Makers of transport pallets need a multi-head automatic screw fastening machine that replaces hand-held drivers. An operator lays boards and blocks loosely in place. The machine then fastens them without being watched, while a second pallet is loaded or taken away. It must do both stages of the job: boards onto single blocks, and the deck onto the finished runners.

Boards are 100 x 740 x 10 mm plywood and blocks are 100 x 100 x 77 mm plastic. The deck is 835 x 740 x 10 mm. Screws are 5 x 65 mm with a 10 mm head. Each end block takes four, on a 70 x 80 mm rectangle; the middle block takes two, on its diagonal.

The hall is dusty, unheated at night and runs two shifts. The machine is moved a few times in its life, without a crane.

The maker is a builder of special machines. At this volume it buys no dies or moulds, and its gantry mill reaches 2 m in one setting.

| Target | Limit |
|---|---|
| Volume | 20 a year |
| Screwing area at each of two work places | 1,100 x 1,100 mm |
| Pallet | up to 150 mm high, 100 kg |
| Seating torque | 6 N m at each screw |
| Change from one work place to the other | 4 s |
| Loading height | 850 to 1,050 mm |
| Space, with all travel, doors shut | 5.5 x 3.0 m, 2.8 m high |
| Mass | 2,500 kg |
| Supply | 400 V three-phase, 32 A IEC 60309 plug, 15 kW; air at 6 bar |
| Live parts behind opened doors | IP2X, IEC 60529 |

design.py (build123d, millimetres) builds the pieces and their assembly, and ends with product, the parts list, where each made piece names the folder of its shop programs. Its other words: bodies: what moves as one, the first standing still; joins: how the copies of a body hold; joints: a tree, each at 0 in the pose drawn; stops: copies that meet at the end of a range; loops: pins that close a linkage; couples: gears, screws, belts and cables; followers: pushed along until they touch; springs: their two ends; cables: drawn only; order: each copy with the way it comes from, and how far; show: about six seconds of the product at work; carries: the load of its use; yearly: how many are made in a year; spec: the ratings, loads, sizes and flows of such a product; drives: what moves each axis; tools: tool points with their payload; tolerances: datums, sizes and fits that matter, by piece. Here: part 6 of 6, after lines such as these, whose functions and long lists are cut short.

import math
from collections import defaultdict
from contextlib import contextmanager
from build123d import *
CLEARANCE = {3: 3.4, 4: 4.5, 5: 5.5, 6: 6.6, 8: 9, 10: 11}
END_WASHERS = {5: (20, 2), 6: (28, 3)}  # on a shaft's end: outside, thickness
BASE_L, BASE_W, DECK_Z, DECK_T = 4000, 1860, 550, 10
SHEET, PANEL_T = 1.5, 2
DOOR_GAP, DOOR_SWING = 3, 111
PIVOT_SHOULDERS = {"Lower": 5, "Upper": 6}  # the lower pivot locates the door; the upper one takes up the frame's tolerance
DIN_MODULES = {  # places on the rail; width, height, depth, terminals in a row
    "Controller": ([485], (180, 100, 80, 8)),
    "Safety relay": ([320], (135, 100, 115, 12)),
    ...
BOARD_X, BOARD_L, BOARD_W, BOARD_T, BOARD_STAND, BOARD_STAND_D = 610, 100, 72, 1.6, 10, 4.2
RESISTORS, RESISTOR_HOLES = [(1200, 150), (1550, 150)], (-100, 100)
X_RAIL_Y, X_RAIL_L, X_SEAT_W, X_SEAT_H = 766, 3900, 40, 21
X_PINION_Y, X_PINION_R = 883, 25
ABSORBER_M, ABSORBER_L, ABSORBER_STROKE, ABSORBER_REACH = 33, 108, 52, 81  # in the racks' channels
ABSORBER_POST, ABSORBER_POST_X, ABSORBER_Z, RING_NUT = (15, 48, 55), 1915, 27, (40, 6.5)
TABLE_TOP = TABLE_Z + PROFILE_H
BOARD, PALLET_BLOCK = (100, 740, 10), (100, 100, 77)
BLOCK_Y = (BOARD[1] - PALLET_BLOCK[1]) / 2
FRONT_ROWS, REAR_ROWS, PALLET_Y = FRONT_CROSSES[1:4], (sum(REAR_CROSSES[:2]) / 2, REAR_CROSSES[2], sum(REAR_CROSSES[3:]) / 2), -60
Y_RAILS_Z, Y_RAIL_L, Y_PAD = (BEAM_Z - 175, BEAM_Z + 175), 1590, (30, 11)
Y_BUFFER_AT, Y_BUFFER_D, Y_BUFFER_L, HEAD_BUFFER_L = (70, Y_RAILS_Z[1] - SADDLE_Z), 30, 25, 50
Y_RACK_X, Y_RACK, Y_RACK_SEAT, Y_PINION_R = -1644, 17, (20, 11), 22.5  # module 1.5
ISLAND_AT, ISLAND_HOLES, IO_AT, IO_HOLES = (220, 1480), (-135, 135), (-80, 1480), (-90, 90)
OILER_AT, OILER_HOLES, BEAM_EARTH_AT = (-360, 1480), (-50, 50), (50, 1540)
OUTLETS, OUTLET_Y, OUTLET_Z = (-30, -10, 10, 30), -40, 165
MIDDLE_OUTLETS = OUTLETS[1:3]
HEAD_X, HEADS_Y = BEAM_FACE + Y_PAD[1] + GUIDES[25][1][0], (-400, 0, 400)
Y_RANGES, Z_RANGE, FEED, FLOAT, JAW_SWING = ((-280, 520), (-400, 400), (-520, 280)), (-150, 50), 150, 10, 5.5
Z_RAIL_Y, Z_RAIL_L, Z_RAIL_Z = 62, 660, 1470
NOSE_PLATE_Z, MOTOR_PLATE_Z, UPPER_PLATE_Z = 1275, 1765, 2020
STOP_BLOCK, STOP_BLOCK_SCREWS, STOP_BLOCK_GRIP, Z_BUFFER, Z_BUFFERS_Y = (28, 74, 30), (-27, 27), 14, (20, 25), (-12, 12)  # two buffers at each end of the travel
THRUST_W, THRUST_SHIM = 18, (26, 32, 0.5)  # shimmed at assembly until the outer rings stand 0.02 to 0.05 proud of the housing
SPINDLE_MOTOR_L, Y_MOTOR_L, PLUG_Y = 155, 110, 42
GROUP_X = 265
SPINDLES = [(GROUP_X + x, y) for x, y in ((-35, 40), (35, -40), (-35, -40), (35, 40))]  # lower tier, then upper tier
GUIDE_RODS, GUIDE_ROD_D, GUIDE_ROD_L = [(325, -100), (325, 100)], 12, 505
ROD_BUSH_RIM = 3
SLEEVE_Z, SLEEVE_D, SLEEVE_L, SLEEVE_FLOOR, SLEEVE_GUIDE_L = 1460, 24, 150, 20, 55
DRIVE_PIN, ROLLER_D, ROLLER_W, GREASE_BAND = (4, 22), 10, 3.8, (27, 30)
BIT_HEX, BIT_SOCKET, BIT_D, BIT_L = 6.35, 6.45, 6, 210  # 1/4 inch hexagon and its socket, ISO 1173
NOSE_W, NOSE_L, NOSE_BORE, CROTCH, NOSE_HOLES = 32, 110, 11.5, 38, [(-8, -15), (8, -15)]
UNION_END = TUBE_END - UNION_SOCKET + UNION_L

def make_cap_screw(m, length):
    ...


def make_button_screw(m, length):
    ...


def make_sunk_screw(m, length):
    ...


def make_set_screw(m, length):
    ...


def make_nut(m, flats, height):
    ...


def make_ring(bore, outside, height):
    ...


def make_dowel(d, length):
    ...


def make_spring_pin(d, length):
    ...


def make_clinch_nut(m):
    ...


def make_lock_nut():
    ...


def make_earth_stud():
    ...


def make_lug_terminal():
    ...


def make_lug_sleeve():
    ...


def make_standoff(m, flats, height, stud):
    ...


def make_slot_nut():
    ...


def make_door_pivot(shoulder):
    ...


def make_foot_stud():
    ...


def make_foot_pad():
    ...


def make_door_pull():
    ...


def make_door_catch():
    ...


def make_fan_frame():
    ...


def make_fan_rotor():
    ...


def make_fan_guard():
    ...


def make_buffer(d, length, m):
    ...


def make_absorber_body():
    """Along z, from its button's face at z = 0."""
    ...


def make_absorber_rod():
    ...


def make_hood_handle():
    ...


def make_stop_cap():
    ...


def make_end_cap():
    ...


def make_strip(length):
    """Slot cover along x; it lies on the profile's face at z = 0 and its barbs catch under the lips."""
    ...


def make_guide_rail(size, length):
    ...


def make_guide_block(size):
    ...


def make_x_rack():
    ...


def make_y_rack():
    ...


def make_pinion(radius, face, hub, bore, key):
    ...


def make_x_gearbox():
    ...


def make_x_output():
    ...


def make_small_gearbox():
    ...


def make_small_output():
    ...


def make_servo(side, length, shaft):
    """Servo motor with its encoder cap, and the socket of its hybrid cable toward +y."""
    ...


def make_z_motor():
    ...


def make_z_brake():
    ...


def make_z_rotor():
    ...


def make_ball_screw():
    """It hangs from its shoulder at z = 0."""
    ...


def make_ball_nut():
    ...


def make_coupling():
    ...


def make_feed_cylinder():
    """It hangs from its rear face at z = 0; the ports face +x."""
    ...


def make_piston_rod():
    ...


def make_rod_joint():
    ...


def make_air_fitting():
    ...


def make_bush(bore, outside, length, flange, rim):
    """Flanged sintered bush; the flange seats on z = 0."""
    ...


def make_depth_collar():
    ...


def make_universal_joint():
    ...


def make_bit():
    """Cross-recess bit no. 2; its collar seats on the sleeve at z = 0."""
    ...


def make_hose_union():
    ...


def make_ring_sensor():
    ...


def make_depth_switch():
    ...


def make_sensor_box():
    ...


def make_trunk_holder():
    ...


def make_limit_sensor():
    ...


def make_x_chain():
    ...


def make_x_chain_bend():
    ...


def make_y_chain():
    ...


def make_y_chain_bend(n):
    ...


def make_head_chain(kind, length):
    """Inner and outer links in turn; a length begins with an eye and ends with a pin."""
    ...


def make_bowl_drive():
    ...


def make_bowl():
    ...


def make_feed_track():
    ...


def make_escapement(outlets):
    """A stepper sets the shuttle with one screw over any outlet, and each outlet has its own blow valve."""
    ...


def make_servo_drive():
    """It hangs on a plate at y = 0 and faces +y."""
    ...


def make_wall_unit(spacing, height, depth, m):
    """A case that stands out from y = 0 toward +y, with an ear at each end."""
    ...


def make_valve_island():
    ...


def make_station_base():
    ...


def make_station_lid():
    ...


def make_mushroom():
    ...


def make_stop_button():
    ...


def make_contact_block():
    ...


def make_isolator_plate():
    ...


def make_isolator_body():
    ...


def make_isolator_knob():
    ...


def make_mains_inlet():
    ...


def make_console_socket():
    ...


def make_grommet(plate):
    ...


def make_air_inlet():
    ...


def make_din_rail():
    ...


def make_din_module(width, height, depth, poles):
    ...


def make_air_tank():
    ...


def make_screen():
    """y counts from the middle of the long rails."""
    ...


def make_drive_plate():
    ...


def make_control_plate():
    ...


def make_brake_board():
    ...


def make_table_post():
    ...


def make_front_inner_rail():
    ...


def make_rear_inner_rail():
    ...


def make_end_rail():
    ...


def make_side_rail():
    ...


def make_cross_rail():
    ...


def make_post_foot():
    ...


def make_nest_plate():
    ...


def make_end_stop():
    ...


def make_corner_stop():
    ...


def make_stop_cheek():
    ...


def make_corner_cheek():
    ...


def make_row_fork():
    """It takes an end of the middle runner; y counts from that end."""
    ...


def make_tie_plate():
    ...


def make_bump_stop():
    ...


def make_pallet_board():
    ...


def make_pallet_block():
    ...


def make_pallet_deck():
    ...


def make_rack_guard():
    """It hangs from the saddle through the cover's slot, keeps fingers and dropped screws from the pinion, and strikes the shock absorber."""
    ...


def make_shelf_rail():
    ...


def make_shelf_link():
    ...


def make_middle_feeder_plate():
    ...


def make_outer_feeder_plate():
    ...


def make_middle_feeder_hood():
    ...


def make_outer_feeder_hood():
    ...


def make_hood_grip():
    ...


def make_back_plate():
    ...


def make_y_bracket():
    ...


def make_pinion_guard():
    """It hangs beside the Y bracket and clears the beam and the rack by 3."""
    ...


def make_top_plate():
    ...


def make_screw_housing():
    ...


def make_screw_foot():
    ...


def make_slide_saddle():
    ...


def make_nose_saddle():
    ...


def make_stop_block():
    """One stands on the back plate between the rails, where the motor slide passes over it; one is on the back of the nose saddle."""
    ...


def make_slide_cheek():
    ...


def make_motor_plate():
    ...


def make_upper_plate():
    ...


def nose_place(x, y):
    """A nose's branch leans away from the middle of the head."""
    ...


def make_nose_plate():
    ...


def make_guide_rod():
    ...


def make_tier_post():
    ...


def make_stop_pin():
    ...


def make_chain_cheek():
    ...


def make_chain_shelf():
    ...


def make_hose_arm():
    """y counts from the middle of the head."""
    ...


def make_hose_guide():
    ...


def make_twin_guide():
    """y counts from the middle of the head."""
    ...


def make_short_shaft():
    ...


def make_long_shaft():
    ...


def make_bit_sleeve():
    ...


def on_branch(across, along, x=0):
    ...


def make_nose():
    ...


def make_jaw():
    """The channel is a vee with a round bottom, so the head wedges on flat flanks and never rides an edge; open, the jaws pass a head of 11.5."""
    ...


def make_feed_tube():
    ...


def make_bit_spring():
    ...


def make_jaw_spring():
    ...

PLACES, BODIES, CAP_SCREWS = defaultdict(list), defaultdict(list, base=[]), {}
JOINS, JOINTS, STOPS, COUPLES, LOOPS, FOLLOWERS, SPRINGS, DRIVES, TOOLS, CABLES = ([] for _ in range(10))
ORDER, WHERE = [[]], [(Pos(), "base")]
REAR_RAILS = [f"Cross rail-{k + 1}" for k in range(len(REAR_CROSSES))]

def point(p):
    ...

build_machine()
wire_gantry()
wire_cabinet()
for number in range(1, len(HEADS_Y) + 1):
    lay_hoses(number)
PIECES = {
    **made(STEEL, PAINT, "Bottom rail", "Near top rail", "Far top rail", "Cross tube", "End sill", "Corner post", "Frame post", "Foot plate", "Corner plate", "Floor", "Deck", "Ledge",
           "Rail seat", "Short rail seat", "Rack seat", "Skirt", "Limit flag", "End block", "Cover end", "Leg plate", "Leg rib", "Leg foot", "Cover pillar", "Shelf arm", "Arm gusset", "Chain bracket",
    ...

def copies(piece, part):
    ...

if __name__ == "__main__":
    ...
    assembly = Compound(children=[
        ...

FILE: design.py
        *copies("Middle feeder hood", make_middle_feeder_hood()),  # Middle feeder hood
        *copies("Outer feeder hood", make_outer_feeder_hood()),  # Outer feeder hood
        *copies("Pinion guard", make_pinion_guard()),  # Pinion guard
        *copies("Drive plate", make_drive_plate()),  # Drive plate
        *copies("Control plate", make_control_plate()),  # Control plate
        *copies("Screen", make_screen()),  # Screen
        *copies("Table post", make_table_post()),  # Table post
        *copies("Front inner rail", make_front_inner_rail()),  # Front inner rail
        *copies("Rear inner rail", make_rear_inner_rail()),  # Rear inner rail
        *copies("End rail", make_end_rail()),  # End rail
        *copies("Side rail", make_side_rail()),  # Side rail
        *copies("Cross rail", make_cross_rail()),  # Cross rail
        *copies("Shelf rail", make_shelf_rail()),  # Shelf rail
        *copies("Shelf link", make_shelf_link()),  # Shelf link
        *copies("Post foot", make_post_foot()),  # Post foot
        *copies("Nest plate", make_nest_plate()),  # Nest plate
        *copies("End stop", make_end_stop()),  # End stop
        *copies("Corner stop", make_corner_stop()),  # Corner stop
        *copies("Stop cheek", make_stop_cheek()),  # Stop cheek
        *copies("Corner cheek", make_corner_cheek()),  # Corner cheek
        *copies("Row fork", make_row_fork()),  # Row fork
        *copies("Tie plate", make_tie_plate()),  # Tie plate
        *copies("Middle feeder plate", make_middle_feeder_plate()),  # Middle feeder plate
        *copies("Outer feeder plate", make_outer_feeder_plate()),  # Outer feeder plate
        *copies("Rack guard", make_rack_guard()),  # Rack guard
        *copies("Y bracket", make_y_bracket()),  # Y bracket
        *copies("Top plate", make_top_plate()),  # Top plate
        *copies("Screw foot", make_screw_foot()),  # Screw foot
        *copies("Motor plate", make_motor_plate()),  # Motor plate
        *copies("Upper plate", make_upper_plate()),  # Upper plate
        *copies("Nose plate", make_nose_plate()),  # Nose plate
        *copies("Tier post", make_tier_post()),  # Tier post
        *copies("Chain cheek", make_chain_cheek()),  # Chain cheek
        *copies("Chain shelf", make_chain_shelf()),  # Chain shelf
        *copies("Hose arm", make_hose_arm()),  # Hose arm
        *copies("Back plate", make_back_plate()),  # Back plate
        *copies("Screw housing", make_screw_housing()),  # Screw housing
        *copies("Slide saddle", make_slide_saddle()),  # Slide saddle
        *copies("Nose saddle", make_nose_saddle()),  # Nose saddle
        *copies("Stop block", make_stop_block()),  # Stop block
        *copies("Slide cheek", make_slide_cheek()),  # Slide cheek
        *copies("Bump stop", make_bump_stop()),  # Bump stop
        *copies("Hose guide", make_hose_guide()),  # Hose guide
        *copies("Twin guide", make_twin_guide()),  # Twin guide
        *copies("Stop pin", make_stop_pin()),  # Stop pin
        *copies("Feed tube", make_feed_tube()),  # Feed tube
        *copies("Guide rod", make_guide_rod()),  # Guide rod
        *copies("Short shaft", make_short_shaft()),  # Short shaft
        *copies("Long shaft", make_long_shaft()),  # Long shaft
        *copies("Bit sleeve", make_bit_sleeve()),  # Bit sleeve
        *copies("Nose", make_nose()),  # Nose
        *copies("Jaw", make_jaw()),  # Jaw
        *copies("Bit spring", make_bit_spring()),  # Bit spring
        *copies("Jaw spring", make_jaw_spring()),  # Jaw spring
        *copies("Brake board", make_brake_board()),  # Brake board
        *copies("Pallet board", make_pallet_board()),  # Pallet board
        *copies("Pallet deck", make_pallet_deck()),  # Pallet deck
        *copies("Pallet block", make_pallet_block()),  # Pallet block
        *copies("Screw M3x8", make_cap_screw(3, 8)),  # Screw M3x8
        *copies("Screw M4x8", make_cap_screw(4, 8)),  # Screw M4x8
        *copies("Screw M6x12", make_cap_screw(6, 12)),  # Screw M6x12
        *copies("Button screw M4x35", make_button_screw(4, 35)),  # Button screw M4x35
        *copies("Button screw M4x12", make_button_screw(4, 12)),  # Button screw M4x12
        *copies("Screw M8x30", make_cap_screw(8, 30)),  # Screw M8x30
        *copies("Screw M8x90", make_cap_screw(8, 90)),  # Screw M8x90
        *copies("Screw M6x25", make_cap_screw(6, 25)),  # Screw M6x25
        *copies("Screw M8x25", make_cap_screw(8, 25)),  # Screw M8x25
        *copies("Screw M10x35", make_cap_screw(10, 35)),  # Screw M10x35
        *copies("Screw M6x20", make_cap_screw(6, 20)),  # Screw M6x20
        *copies("Screw M6x16", make_cap_screw(6, 16)),  # Screw M6x16
        *copies("Sunk screw M8x30", make_sunk_screw(8, 30)),  # Sunk screw M8x30
        *copies("Screw M8x20", make_cap_screw(8, 20)),  # Screw M8x20
        *copies("Screw M8x16", make_cap_screw(8, 16)),  # Screw M8x16
        *copies("Screw M8x80", make_cap_screw(8, 80)),  # Screw M8x80
        *copies("Screw M5x16", make_cap_screw(5, 16)),  # Screw M5x16
        *copies("Sunk screw M4x16", make_sunk_screw(4, 16)),  # Sunk screw M4x16
        *copies("Sunk screw M5x25", make_sunk_screw(5, 25)),  # Sunk screw M5x25
        *copies("Sunk screw M6x25", make_sunk_screw(6, 25)),  # Sunk screw M6x25
        *copies("Screw M5x20", make_cap_screw(5, 20)),  # Screw M5x20
        *copies("Button screw M4x8", make_button_screw(4, 8)),  # Button screw M4x8
        *copies("Screw M5x25", make_cap_screw(5, 25)),  # Screw M5x25
        *copies("Screw M6x30", make_cap_screw(6, 30)),  # Screw M6x30
        *copies("Screw M5x40", make_cap_screw(5, 40)),  # Screw M5x40
        *copies("Screw M4x25", make_cap_screw(4, 25)),  # Screw M4x25
        *copies("Set screw M5x5", make_set_screw(5, 5)),  # Set screw M5x5
        *copies("Set screw M4x6", make_set_screw(4, 6)),  # Set screw M4x6
        *copies("Screw M5x30", make_cap_screw(5, 30)),  # Screw M5x30
        *copies("Screw M5x12", make_cap_screw(5, 12)),  # Screw M5x12
        *copies("Screw M6x40", make_cap_screw(6, 40)),  # Screw M6x40
        *copies("Button screw M5x10", make_button_screw(5, 10)),  # Button screw M5x10
        *copies("Nut M4", make_nut(4, 7, 3.2)),  # Nut M4
        *copies("Nut M6", make_nut(6, 10, 5.2)),  # Nut M6
        *copies("Nut M16", make_nut(16, 24, 14.8)),  # Nut M16
        *copies("Dowel 8x24", make_dowel(8, 24)),  # Dowel 8x24
        *copies("Dowel 8x32", make_dowel(8, 32)),  # Dowel 8x32
        *copies("Clinch nut M4", make_clinch_nut(4)),  # Clinch nut M4
        *copies("Clinch nut M6", make_clinch_nut(6)),  # Clinch nut M6
        *copies("Board standoff", make_ring(3, BOARD_STAND_D, PANEL_T + BOARD_STAND)),  # Board standoff
        *copies("Jaw pin", make_spring_pin(3, 24)),  # Jaw pin
        *copies("Spring pin 4x24", make_spring_pin(4, 24)),  # Spring pin 4x24
        *copies("Drive pin", make_dowel(DRIVE_PIN[0] + 0.012, DRIVE_PIN[1])),  # Drive pin
        *copies("Drive roller", make_ring(DRIVE_PIN[0] + 0.05, ROLLER_D, ROLLER_W)),  # Drive roller
        *copies("Grease band", make_ring(SLEEVE_D - 0.5, *GREASE_BAND)),  # Grease band
        *copies("End washer M5", make_ring(CLEARANCE[5], *END_WASHERS[5])),  # End washer M5
        *copies("End washer M6", make_ring(CLEARANCE[6], *END_WASHERS[6])),  # End washer M6
        *copies("Standoff M5x18", make_standoff(5, 8, 18, 8)),  # Standoff M5x18
        *copies("Standoff M5x75", make_standoff(5, 8, 75, 8)),  # Standoff M5x75
        *copies("Weld nut", make_ring(16, 24, 16)),  # Weld nut
        *copies("Jam nut", make_nut(18, 27, 9)),  # Jam nut
        *copies("Earth stud", make_earth_stud()),  # Earth stud
        *copies("Lug terminal", make_lug_terminal()),  # Lug terminal
        *copies("Lug sleeve", make_lug_sleeve()),  # Lug sleeve
        *copies("Lock washer", make_ring(6.4, 11, 0.7)),  # Lock washer
        *copies("Slot nut", make_slot_nut()),  # Slot nut
        *copies("Lock nut", make_lock_nut()),  # Lock nut
        *copies("Panel nut M22", make_nut(22, 27, 5)),  # Panel nut M22
        *copies("Panel nut M25", make_nut(25, 30, 5)),  # Panel nut M25
        *copies("Lower pivot", make_door_pivot(PIVOT_SHOULDERS["Lower"])),  # Lower pivot
        *copies("Upper pivot", make_door_pivot(PIVOT_SHOULDERS["Upper"])),  # Upper pivot
        *copies("Door washer", make_ring(6.2, 12, DOOR_GAP)),  # Door washer
        *copies("Foot stud", make_foot_stud()),  # Foot stud
        *copies("Foot pad", make_foot_pad()),  # Foot pad
        *copies("Door pull", make_door_pull()),  # Door pull
        *copies("Hood grip", make_hood_grip()),  # Hood grip
        *copies("Hood handle", make_hood_handle()),  # Hood handle
        *copies("Door catch", make_door_catch()),  # Door catch
        *copies("Fan frame", make_fan_frame()),  # Fan frame
        *copies("Fan rotor", make_fan_rotor()),  # Fan rotor
        *copies("Fan guard", make_fan_guard()),  # Fan guard
        *copies("End cap", make_end_cap()),  # End cap
        *copies("Strip 240", make_strip(240)),  # Strip 240
        *copies("Strip 298", make_strip(298)),  # Strip 298
        *copies("Strip 1240", make_strip(1240)),  # Strip 1240
        *copies("Strip 1400", make_strip(1400)),  # Strip 1400
        *copies("Strip 1560", make_strip(1560)),  # Strip 1560
        *copies("Strip 1772", make_strip(1772)),  # Strip 1772
        *copies("X buffer", make_buffer(40, 15, 8)),  # X buffer
        *copies("Y buffer", make_buffer(Y_BUFFER_D, Y_BUFFER_L, 6)),  # Y buffer
        *copies("Head buffer", make_buffer(Y_BUFFER_D, HEAD_BUFFER_L, 6)),  # Head buffer
        *copies("Z buffer", make_buffer(*Z_BUFFER, 6)),  # Z buffer
        *copies("Absorber body", make_absorber_body()),  # Absorber body
        *copies("Absorber rod", make_absorber_rod()),  # Absorber rod
        *copies("Absorber weld nut", make_ring(ABSORBER_M, *RING_NUT)),  # Absorber weld nut
        *copies("Absorber lock nut", make_ring(ABSORBER_M, *RING_NUT)),  # Absorber lock nut
        *copies("Stop cap", make_stop_cap()),  # Stop cap
        *copies("X rail", make_guide_rail(30, X_RAIL_L)),  # X rail
        *copies("X block", make_guide_block(30)),  # X block
        *copies("Y rail", make_guide_rail(25, Y_RAIL_L)),  # Y rail
        *copies("Y block", make_guide_block(25)),  # Y block
        *copies("Z rail", make_guide_rail(20, Z_RAIL_L)),  # Z rail
        *copies("Z block", make_guide_block(20)),  # Z block
        *copies("X rack", make_x_rack()),  # X rack
        *copies("X pinion", make_pinion(X_PINION_R, 18, 10, 20, 6)),  # X pinion
        *copies("Y rack", make_y_rack()),  # Y rack
        *copies("Y pinion", make_pinion(Y_PINION_R, 15, 19, 14, 5)),  # Y pinion
        *copies("X gearbox", make_x_gearbox()),  # X gearbox
        *copies("X motor", make_servo(80, 135, 25)),  # X motor
        *copies("X output", make_x_output()),  # X output
        *copies("Y gearbox", make_small_gearbox()),  # Y gearbox
        *copies("Y motor", make_servo(60, Y_MOTOR_L, 17)),  # Y motor
        *copies("Y output", make_small_output()),  # Y output
        *copies("Spindle gearbox", make_small_gearbox()),  # Spindle gearbox
        *copies("Spindle motor", make_servo(60, SPINDLE_MOTOR_L, 17)),  # Spindle motor
        *copies("Spindle output", make_small_output()),  # Spindle output
        *copies("Z motor", make_z_motor()),  # Z motor
        *copies("Z brake", make_z_brake()),  # Z brake
        *copies("Z rotor", make_z_rotor()),  # Z rotor
        *copies("Ball screw", make_ball_screw()),  # Ball screw
        *copies("Ball nut", make_ball_nut()),  # Ball nut
        *copies("Coupling", make_coupling()),  # Coupling
        *copies("Foot bearing outer", make_ring(21, 32, 9)),  # Foot bearing outer
        *copies("Foot bearing inner", make_ring(15, 20.4, 9)),  # Foot bearing inner
        *copies("Thrust bearing outer", make_ring(21, 32, 9)),  # Thrust bearing outer
        *copies("Thrust bearing inner", make_ring(15, 20.9, 9)),  # Thrust bearing inner
        *copies("Thrust shim", make_ring(*THRUST_SHIM)),  # Thrust shim
        *copies("Feed cylinder", make_feed_cylinder()),  # Feed cylinder
        *copies("Piston rod", make_piston_rod()),  # Piston rod
        *copies("Depth switch", make_depth_switch()),  # Depth switch
        *copies("Home switch", make_depth_switch()),  # Home switch
        *copies("Rod joint", make_rod_joint()),  # Rod joint
        *copies("Air fitting", make_air_fitting()),  # Air fitting
        *copies("Rod bush", make_bush(GUIDE_ROD_D + 0.05, 18.04, 20, 24, ROD_BUSH_RIM)),  # Rod bush
        *copies("Bit bush", make_bush(BIT_D + 0.05, 10.03, 25, 14, 2)),  # Bit bush
        *copies("Depth collar", make_depth_collar()),  # Depth collar
        *copies("Universal joint", make_universal_joint()),  # Universal joint
        *copies("Bit", make_bit()),  # Bit
        *copies("X chain", make_x_chain()),  # X chain
        *copies("X chain bend", make_x_chain_bend()),  # X chain bend
        *copies("Y chain", make_y_chain()),  # Y chain
        *copies("Y1 chain bend", make_y_chain_bend(1)),  # Y1 chain bend
        *copies("Y2 chain bend", make_y_chain_bend(2)),  # Y2 chain bend
        *copies("Y3 chain bend", make_y_chain_bend(3)),  # Y3 chain bend
        *copies("Wide chain foot", make_head_chain("Wide", "foot")),  # Wide chain foot
        *copies("Wide chain rise", make_head_chain("Wide", "rise")),  # Wide chain rise
        *copies("Wide chain arch", make_head_chain("Wide", "arch")),  # Wide chain arch
        *copies("Wide chain drop", make_head_chain("Wide", "drop")),  # Wide chain drop
        *copies("Narrow chain foot", make_head_chain("Narrow", "foot")),  # Narrow chain foot
        *copies("Narrow chain rise", make_head_chain("Narrow", "rise")),  # Narrow chain rise
        *copies("Narrow chain arch", make_head_chain("Narrow", "arch")),  # Narrow chain arch
        *copies("Narrow chain drop", make_head_chain("Narrow", "drop")),  # Narrow chain drop
        *copies("Bowl drive", make_bowl_drive()),  # Bowl drive
        *copies("Bowl", make_bowl()),  # Bowl
        *copies("Feed track", make_feed_track()),  # Feed track
        *copies("Escapement", make_escapement(OUTLETS)),  # Escapement
        *copies("Twin escapement", make_escapement(MIDDLE_OUTLETS)),  # Twin escapement
        *copies("Hose union", make_hose_union()),  # Hose union
        *copies("Ring sensor", make_ring_sensor()),  # Ring sensor
        *copies("Sensor box", make_sensor_box()),  # Sensor box
        *copies("Trunk holder", make_trunk_holder()),  # Trunk holder
        *copies("Limit sensor", make_limit_sensor()),  # Limit sensor
        *copies("Valve island", make_valve_island()),  # Valve island
        *copies("IO box", make_wall_unit(IO_HOLES, 80, 75, 5)),  # IO box
        *copies("Oiler", make_wall_unit(OILER_HOLES, 120, 75, 5)),  # Oiler
        *copies("Air tank", make_air_tank()),  # Air tank
        *copies("Air inlet", make_air_inlet()),  # Air inlet
        *copies("Loom grommet", make_grommet(DECK_T)),  # Loom grommet
        *copies("Bulkhead grommet", make_grommet(SHEET)),  # Bulkhead grommet
        *copies("Mains inlet", make_mains_inlet()),  # Mains inlet
        *copies("Isolator plate", make_isolator_plate()),  # Isolator plate
        *copies("Isolator knob", make_isolator_knob()),  # Isolator knob
        *copies("Isolator body", make_isolator_body()),  # Isolator body
        *copies("Stop button", make_stop_button()),  # Stop button
        *copies("Stop contacts", make_contact_block()),  # Stop contacts
        *copies("Station base", make_station_base()),  # Station base
        *copies("Station lid", make_station_lid()),  # Station lid
        *copies("Station button", make_mushroom()),  # Station button
        *copies("Console socket", make_console_socket()),  # Console socket
        *copies("Curtain socket", make_console_socket()),  # Curtain socket
        *copies("Servo drive", make_servo_drive()),  # Servo drive
        *copies("Braking resistor", make_wall_unit(RESISTOR_HOLES, 60, 30, 6)),  # Braking resistor
        *copies("DIN rail", make_din_rail()),  # DIN rail
        *copies("Terminal row", make_din_module(*DIN_MODULES["Terminal row"][1])),  # Terminal row
        *copies("Breaker", make_din_module(*DIN_MODULES["Breaker"][1])),  # Breaker
        *copies("Drive breaker", make_din_module(*DIN_MODULES["Drive breaker"][1])),  # Drive breaker
        *copies("Fuse module", make_din_module(*DIN_MODULES["Fuse module"][1])),  # Fuse module
        *copies("Contactor", make_din_module(*DIN_MODULES["Contactor"][1])),  # Contactor
        *copies("Power supply", make_din_module(*DIN_MODULES["Power supply"][1])),  # Power supply
        *copies("Safety relay", make_din_module(*DIN_MODULES["Safety relay"][1])),  # Safety relay
        *copies("Controller", make_din_module(*DIN_MODULES["Controller"][1])),  # Controller
    ])


def drive_screws(row, seconds, turns):
    heads = range(1, len(HEADS_Y) + 1)
    spindles = range(1, len(TOOLS) + 1)
    inward, pressed = HEADS_Y[2] - BLOCK_Y, 3  # the bits' springs give as the screws seat
    down = TABLE_TOP + 3 * BOARD[2] + PALLET_BLOCK[2] - (SLEEVE_Z - BIT_L - FEED) - pressed
    return [{"move": {"X": row - HEAD_X - GROUP_X, "Y1": PALLET_Y + inward, "Y2": PALLET_Y, "Y3": PALLET_Y - inward}, "seconds": seconds},
            {"move": {**{f"Z{n}": down for n in heads}, **{f"feed {n}": 0 for n in heads}}, "seconds": 0.3},
            {"move": {**{f"feed {n}": FEED for n in heads}, **{f"spindle {n}": 360 * turns for n in spindles}, **{f"float {n}": pressed for n in spindles}}, "seconds": 0.8},
            {"move": {**{f"{axis}{n}": 0 for axis in ("Z", "feed ") for n in heads}, **{f"float {n}": 0 for n in spindles}}, "seconds": 0.75}]


FIRST_NOSE = Pos(HEAD_X, HEADS_Y[0], NOSE_PLATE_Z) * nose_place(*SPINDLES[0])

product = {
    "name": "Three-head gantry screw fastening machine",
    "yearly": 20,
    "pieces": PIECES,  # sawn ends, flange ends and windows that no step breaks are deburred by hand before they are coated or fitted
    "bodies": dict(BODIES),
    "joins": JOINS,  # set screws, door pivots and all screws on the gantry are set in with thread locker
    "joints": JOINTS,
    "stops": STOPS,
    "couples": COUPLES,
    "loops": LOOPS,
    "followers": FOLLOWERS,
    "springs": SPRINGS,
    "drives": DRIVES,
    "tools": TOOLS,
    # 400 V three-phase, 32 A, 6 mm2: inlet > isolator > breaker > two contactors in series > six breakers C16, each for three drives (four wires of 2.5 mm2).
    # A drive draws 1.7 A from the mains at 750 W and 5 A at its peak: 5 and 15 A a branch; 14 A while ten spindles of 600 W run, and 40 A for the 0.1 s in which screws seat.
    # Neutral and earth: inlet > terminal row. Earth wires of 10 mm2 go to the frame, the beam, the mains panel, both fan panels and the drive plate.
    # 230 V, fused in the terminal row: the 24 V supply (6 A), two fans (1 A), and the I/O box for three bowls and two tracks (6 A).
    # 24 V, 20 A > fuse module: safety relay (4 A), controller (2 A), console (2 A), valve island > I/O box > escapements, oiler and sensors (6 A),
    # and the brake board (3 x 0.5 A; 3 A) through a contactor's auxiliary contact.
    # Motors: each of 2 X, 3 Y, 3 Z and 10 spindle servos has its own drive (3.5 A, 10.5 A peak) and one hybrid cable for power (4 x 0.75 mm2) and encoder.
    # Brakes: controller > brake board > a pair to each Z motor's brake. The controller reaches the drives by a bus, plug to plug; two resistors take the gantry's braking energy.
    # Sensors: ten ring sensors > a sensor box on each head > I/O box; three depth switches, three home switches and two limit sensors > I/O box; pressure switch > controller.
    # Stops, each on its own two-channel input of the safety relay: two light curtains, a loop for each curtain through its plug and its posts' stop buttons, the console's stop loop, two panel buttons and a station on each leg.
    # The controller then brakes the axes; 0.3 s later the relay itself drops every drive's STO, both contactors and the dump valve. It resets only with both mirror contacts shut.
    # The console with the reset button stands on the floor, and the posts of the light curtains round both tables, each with a stop button, are bolted to it; all plug into their sockets
    # Air, 6 bar, hose 16 x 12: inlet > receiver > valve island > three cylinders, whose valves shut when the air is dumped, and three escapements.
    # An escapement blows one hose at a time, at 1 bar, while the gantry travels and its head's home switch is shut. Oil: oiler > a line to each of the five pinions.
    "cables": CABLES,
    "order": ORDER[0],
    "tolerances": {"together": [["Slide cheek", saddle] for saddle in ("Slide saddle", "Nose saddle")]},  # each cheek stays with the saddle that it was reamed on
    "show": drive_screws(REAR_ROWS[1], 0.7, 5) + drive_screws(FRONT_ROWS[0], 2.5, 10) + [{"move": {"Y1": -150, "Y2": 100, "Y3": 150}, "seconds": 0.6}],
    "carries": [{"on": rails, "newtons": 1000} for rails in (REAR_RAILS, [f"Cross rail-{k}" for k in (7, 8, 9)])] + [{"on": ["Cross rail-3"], "newtons": 3600}],  # two pallets; the thrust of three heads
    "spec": {"grams": 2000000,  # an estimate
             "volts": 400, "watts": 15000,
             "flows": [{"of": "air", "bar": 1, "bore": 10, **{mouth: point((FIRST_NOSE * Pos(p)).position) for mouth, p in (("in", on_branch(0, UNION_END - 3)), ("out", (0, 0, 3 - NOSE_L)))}}]},
}
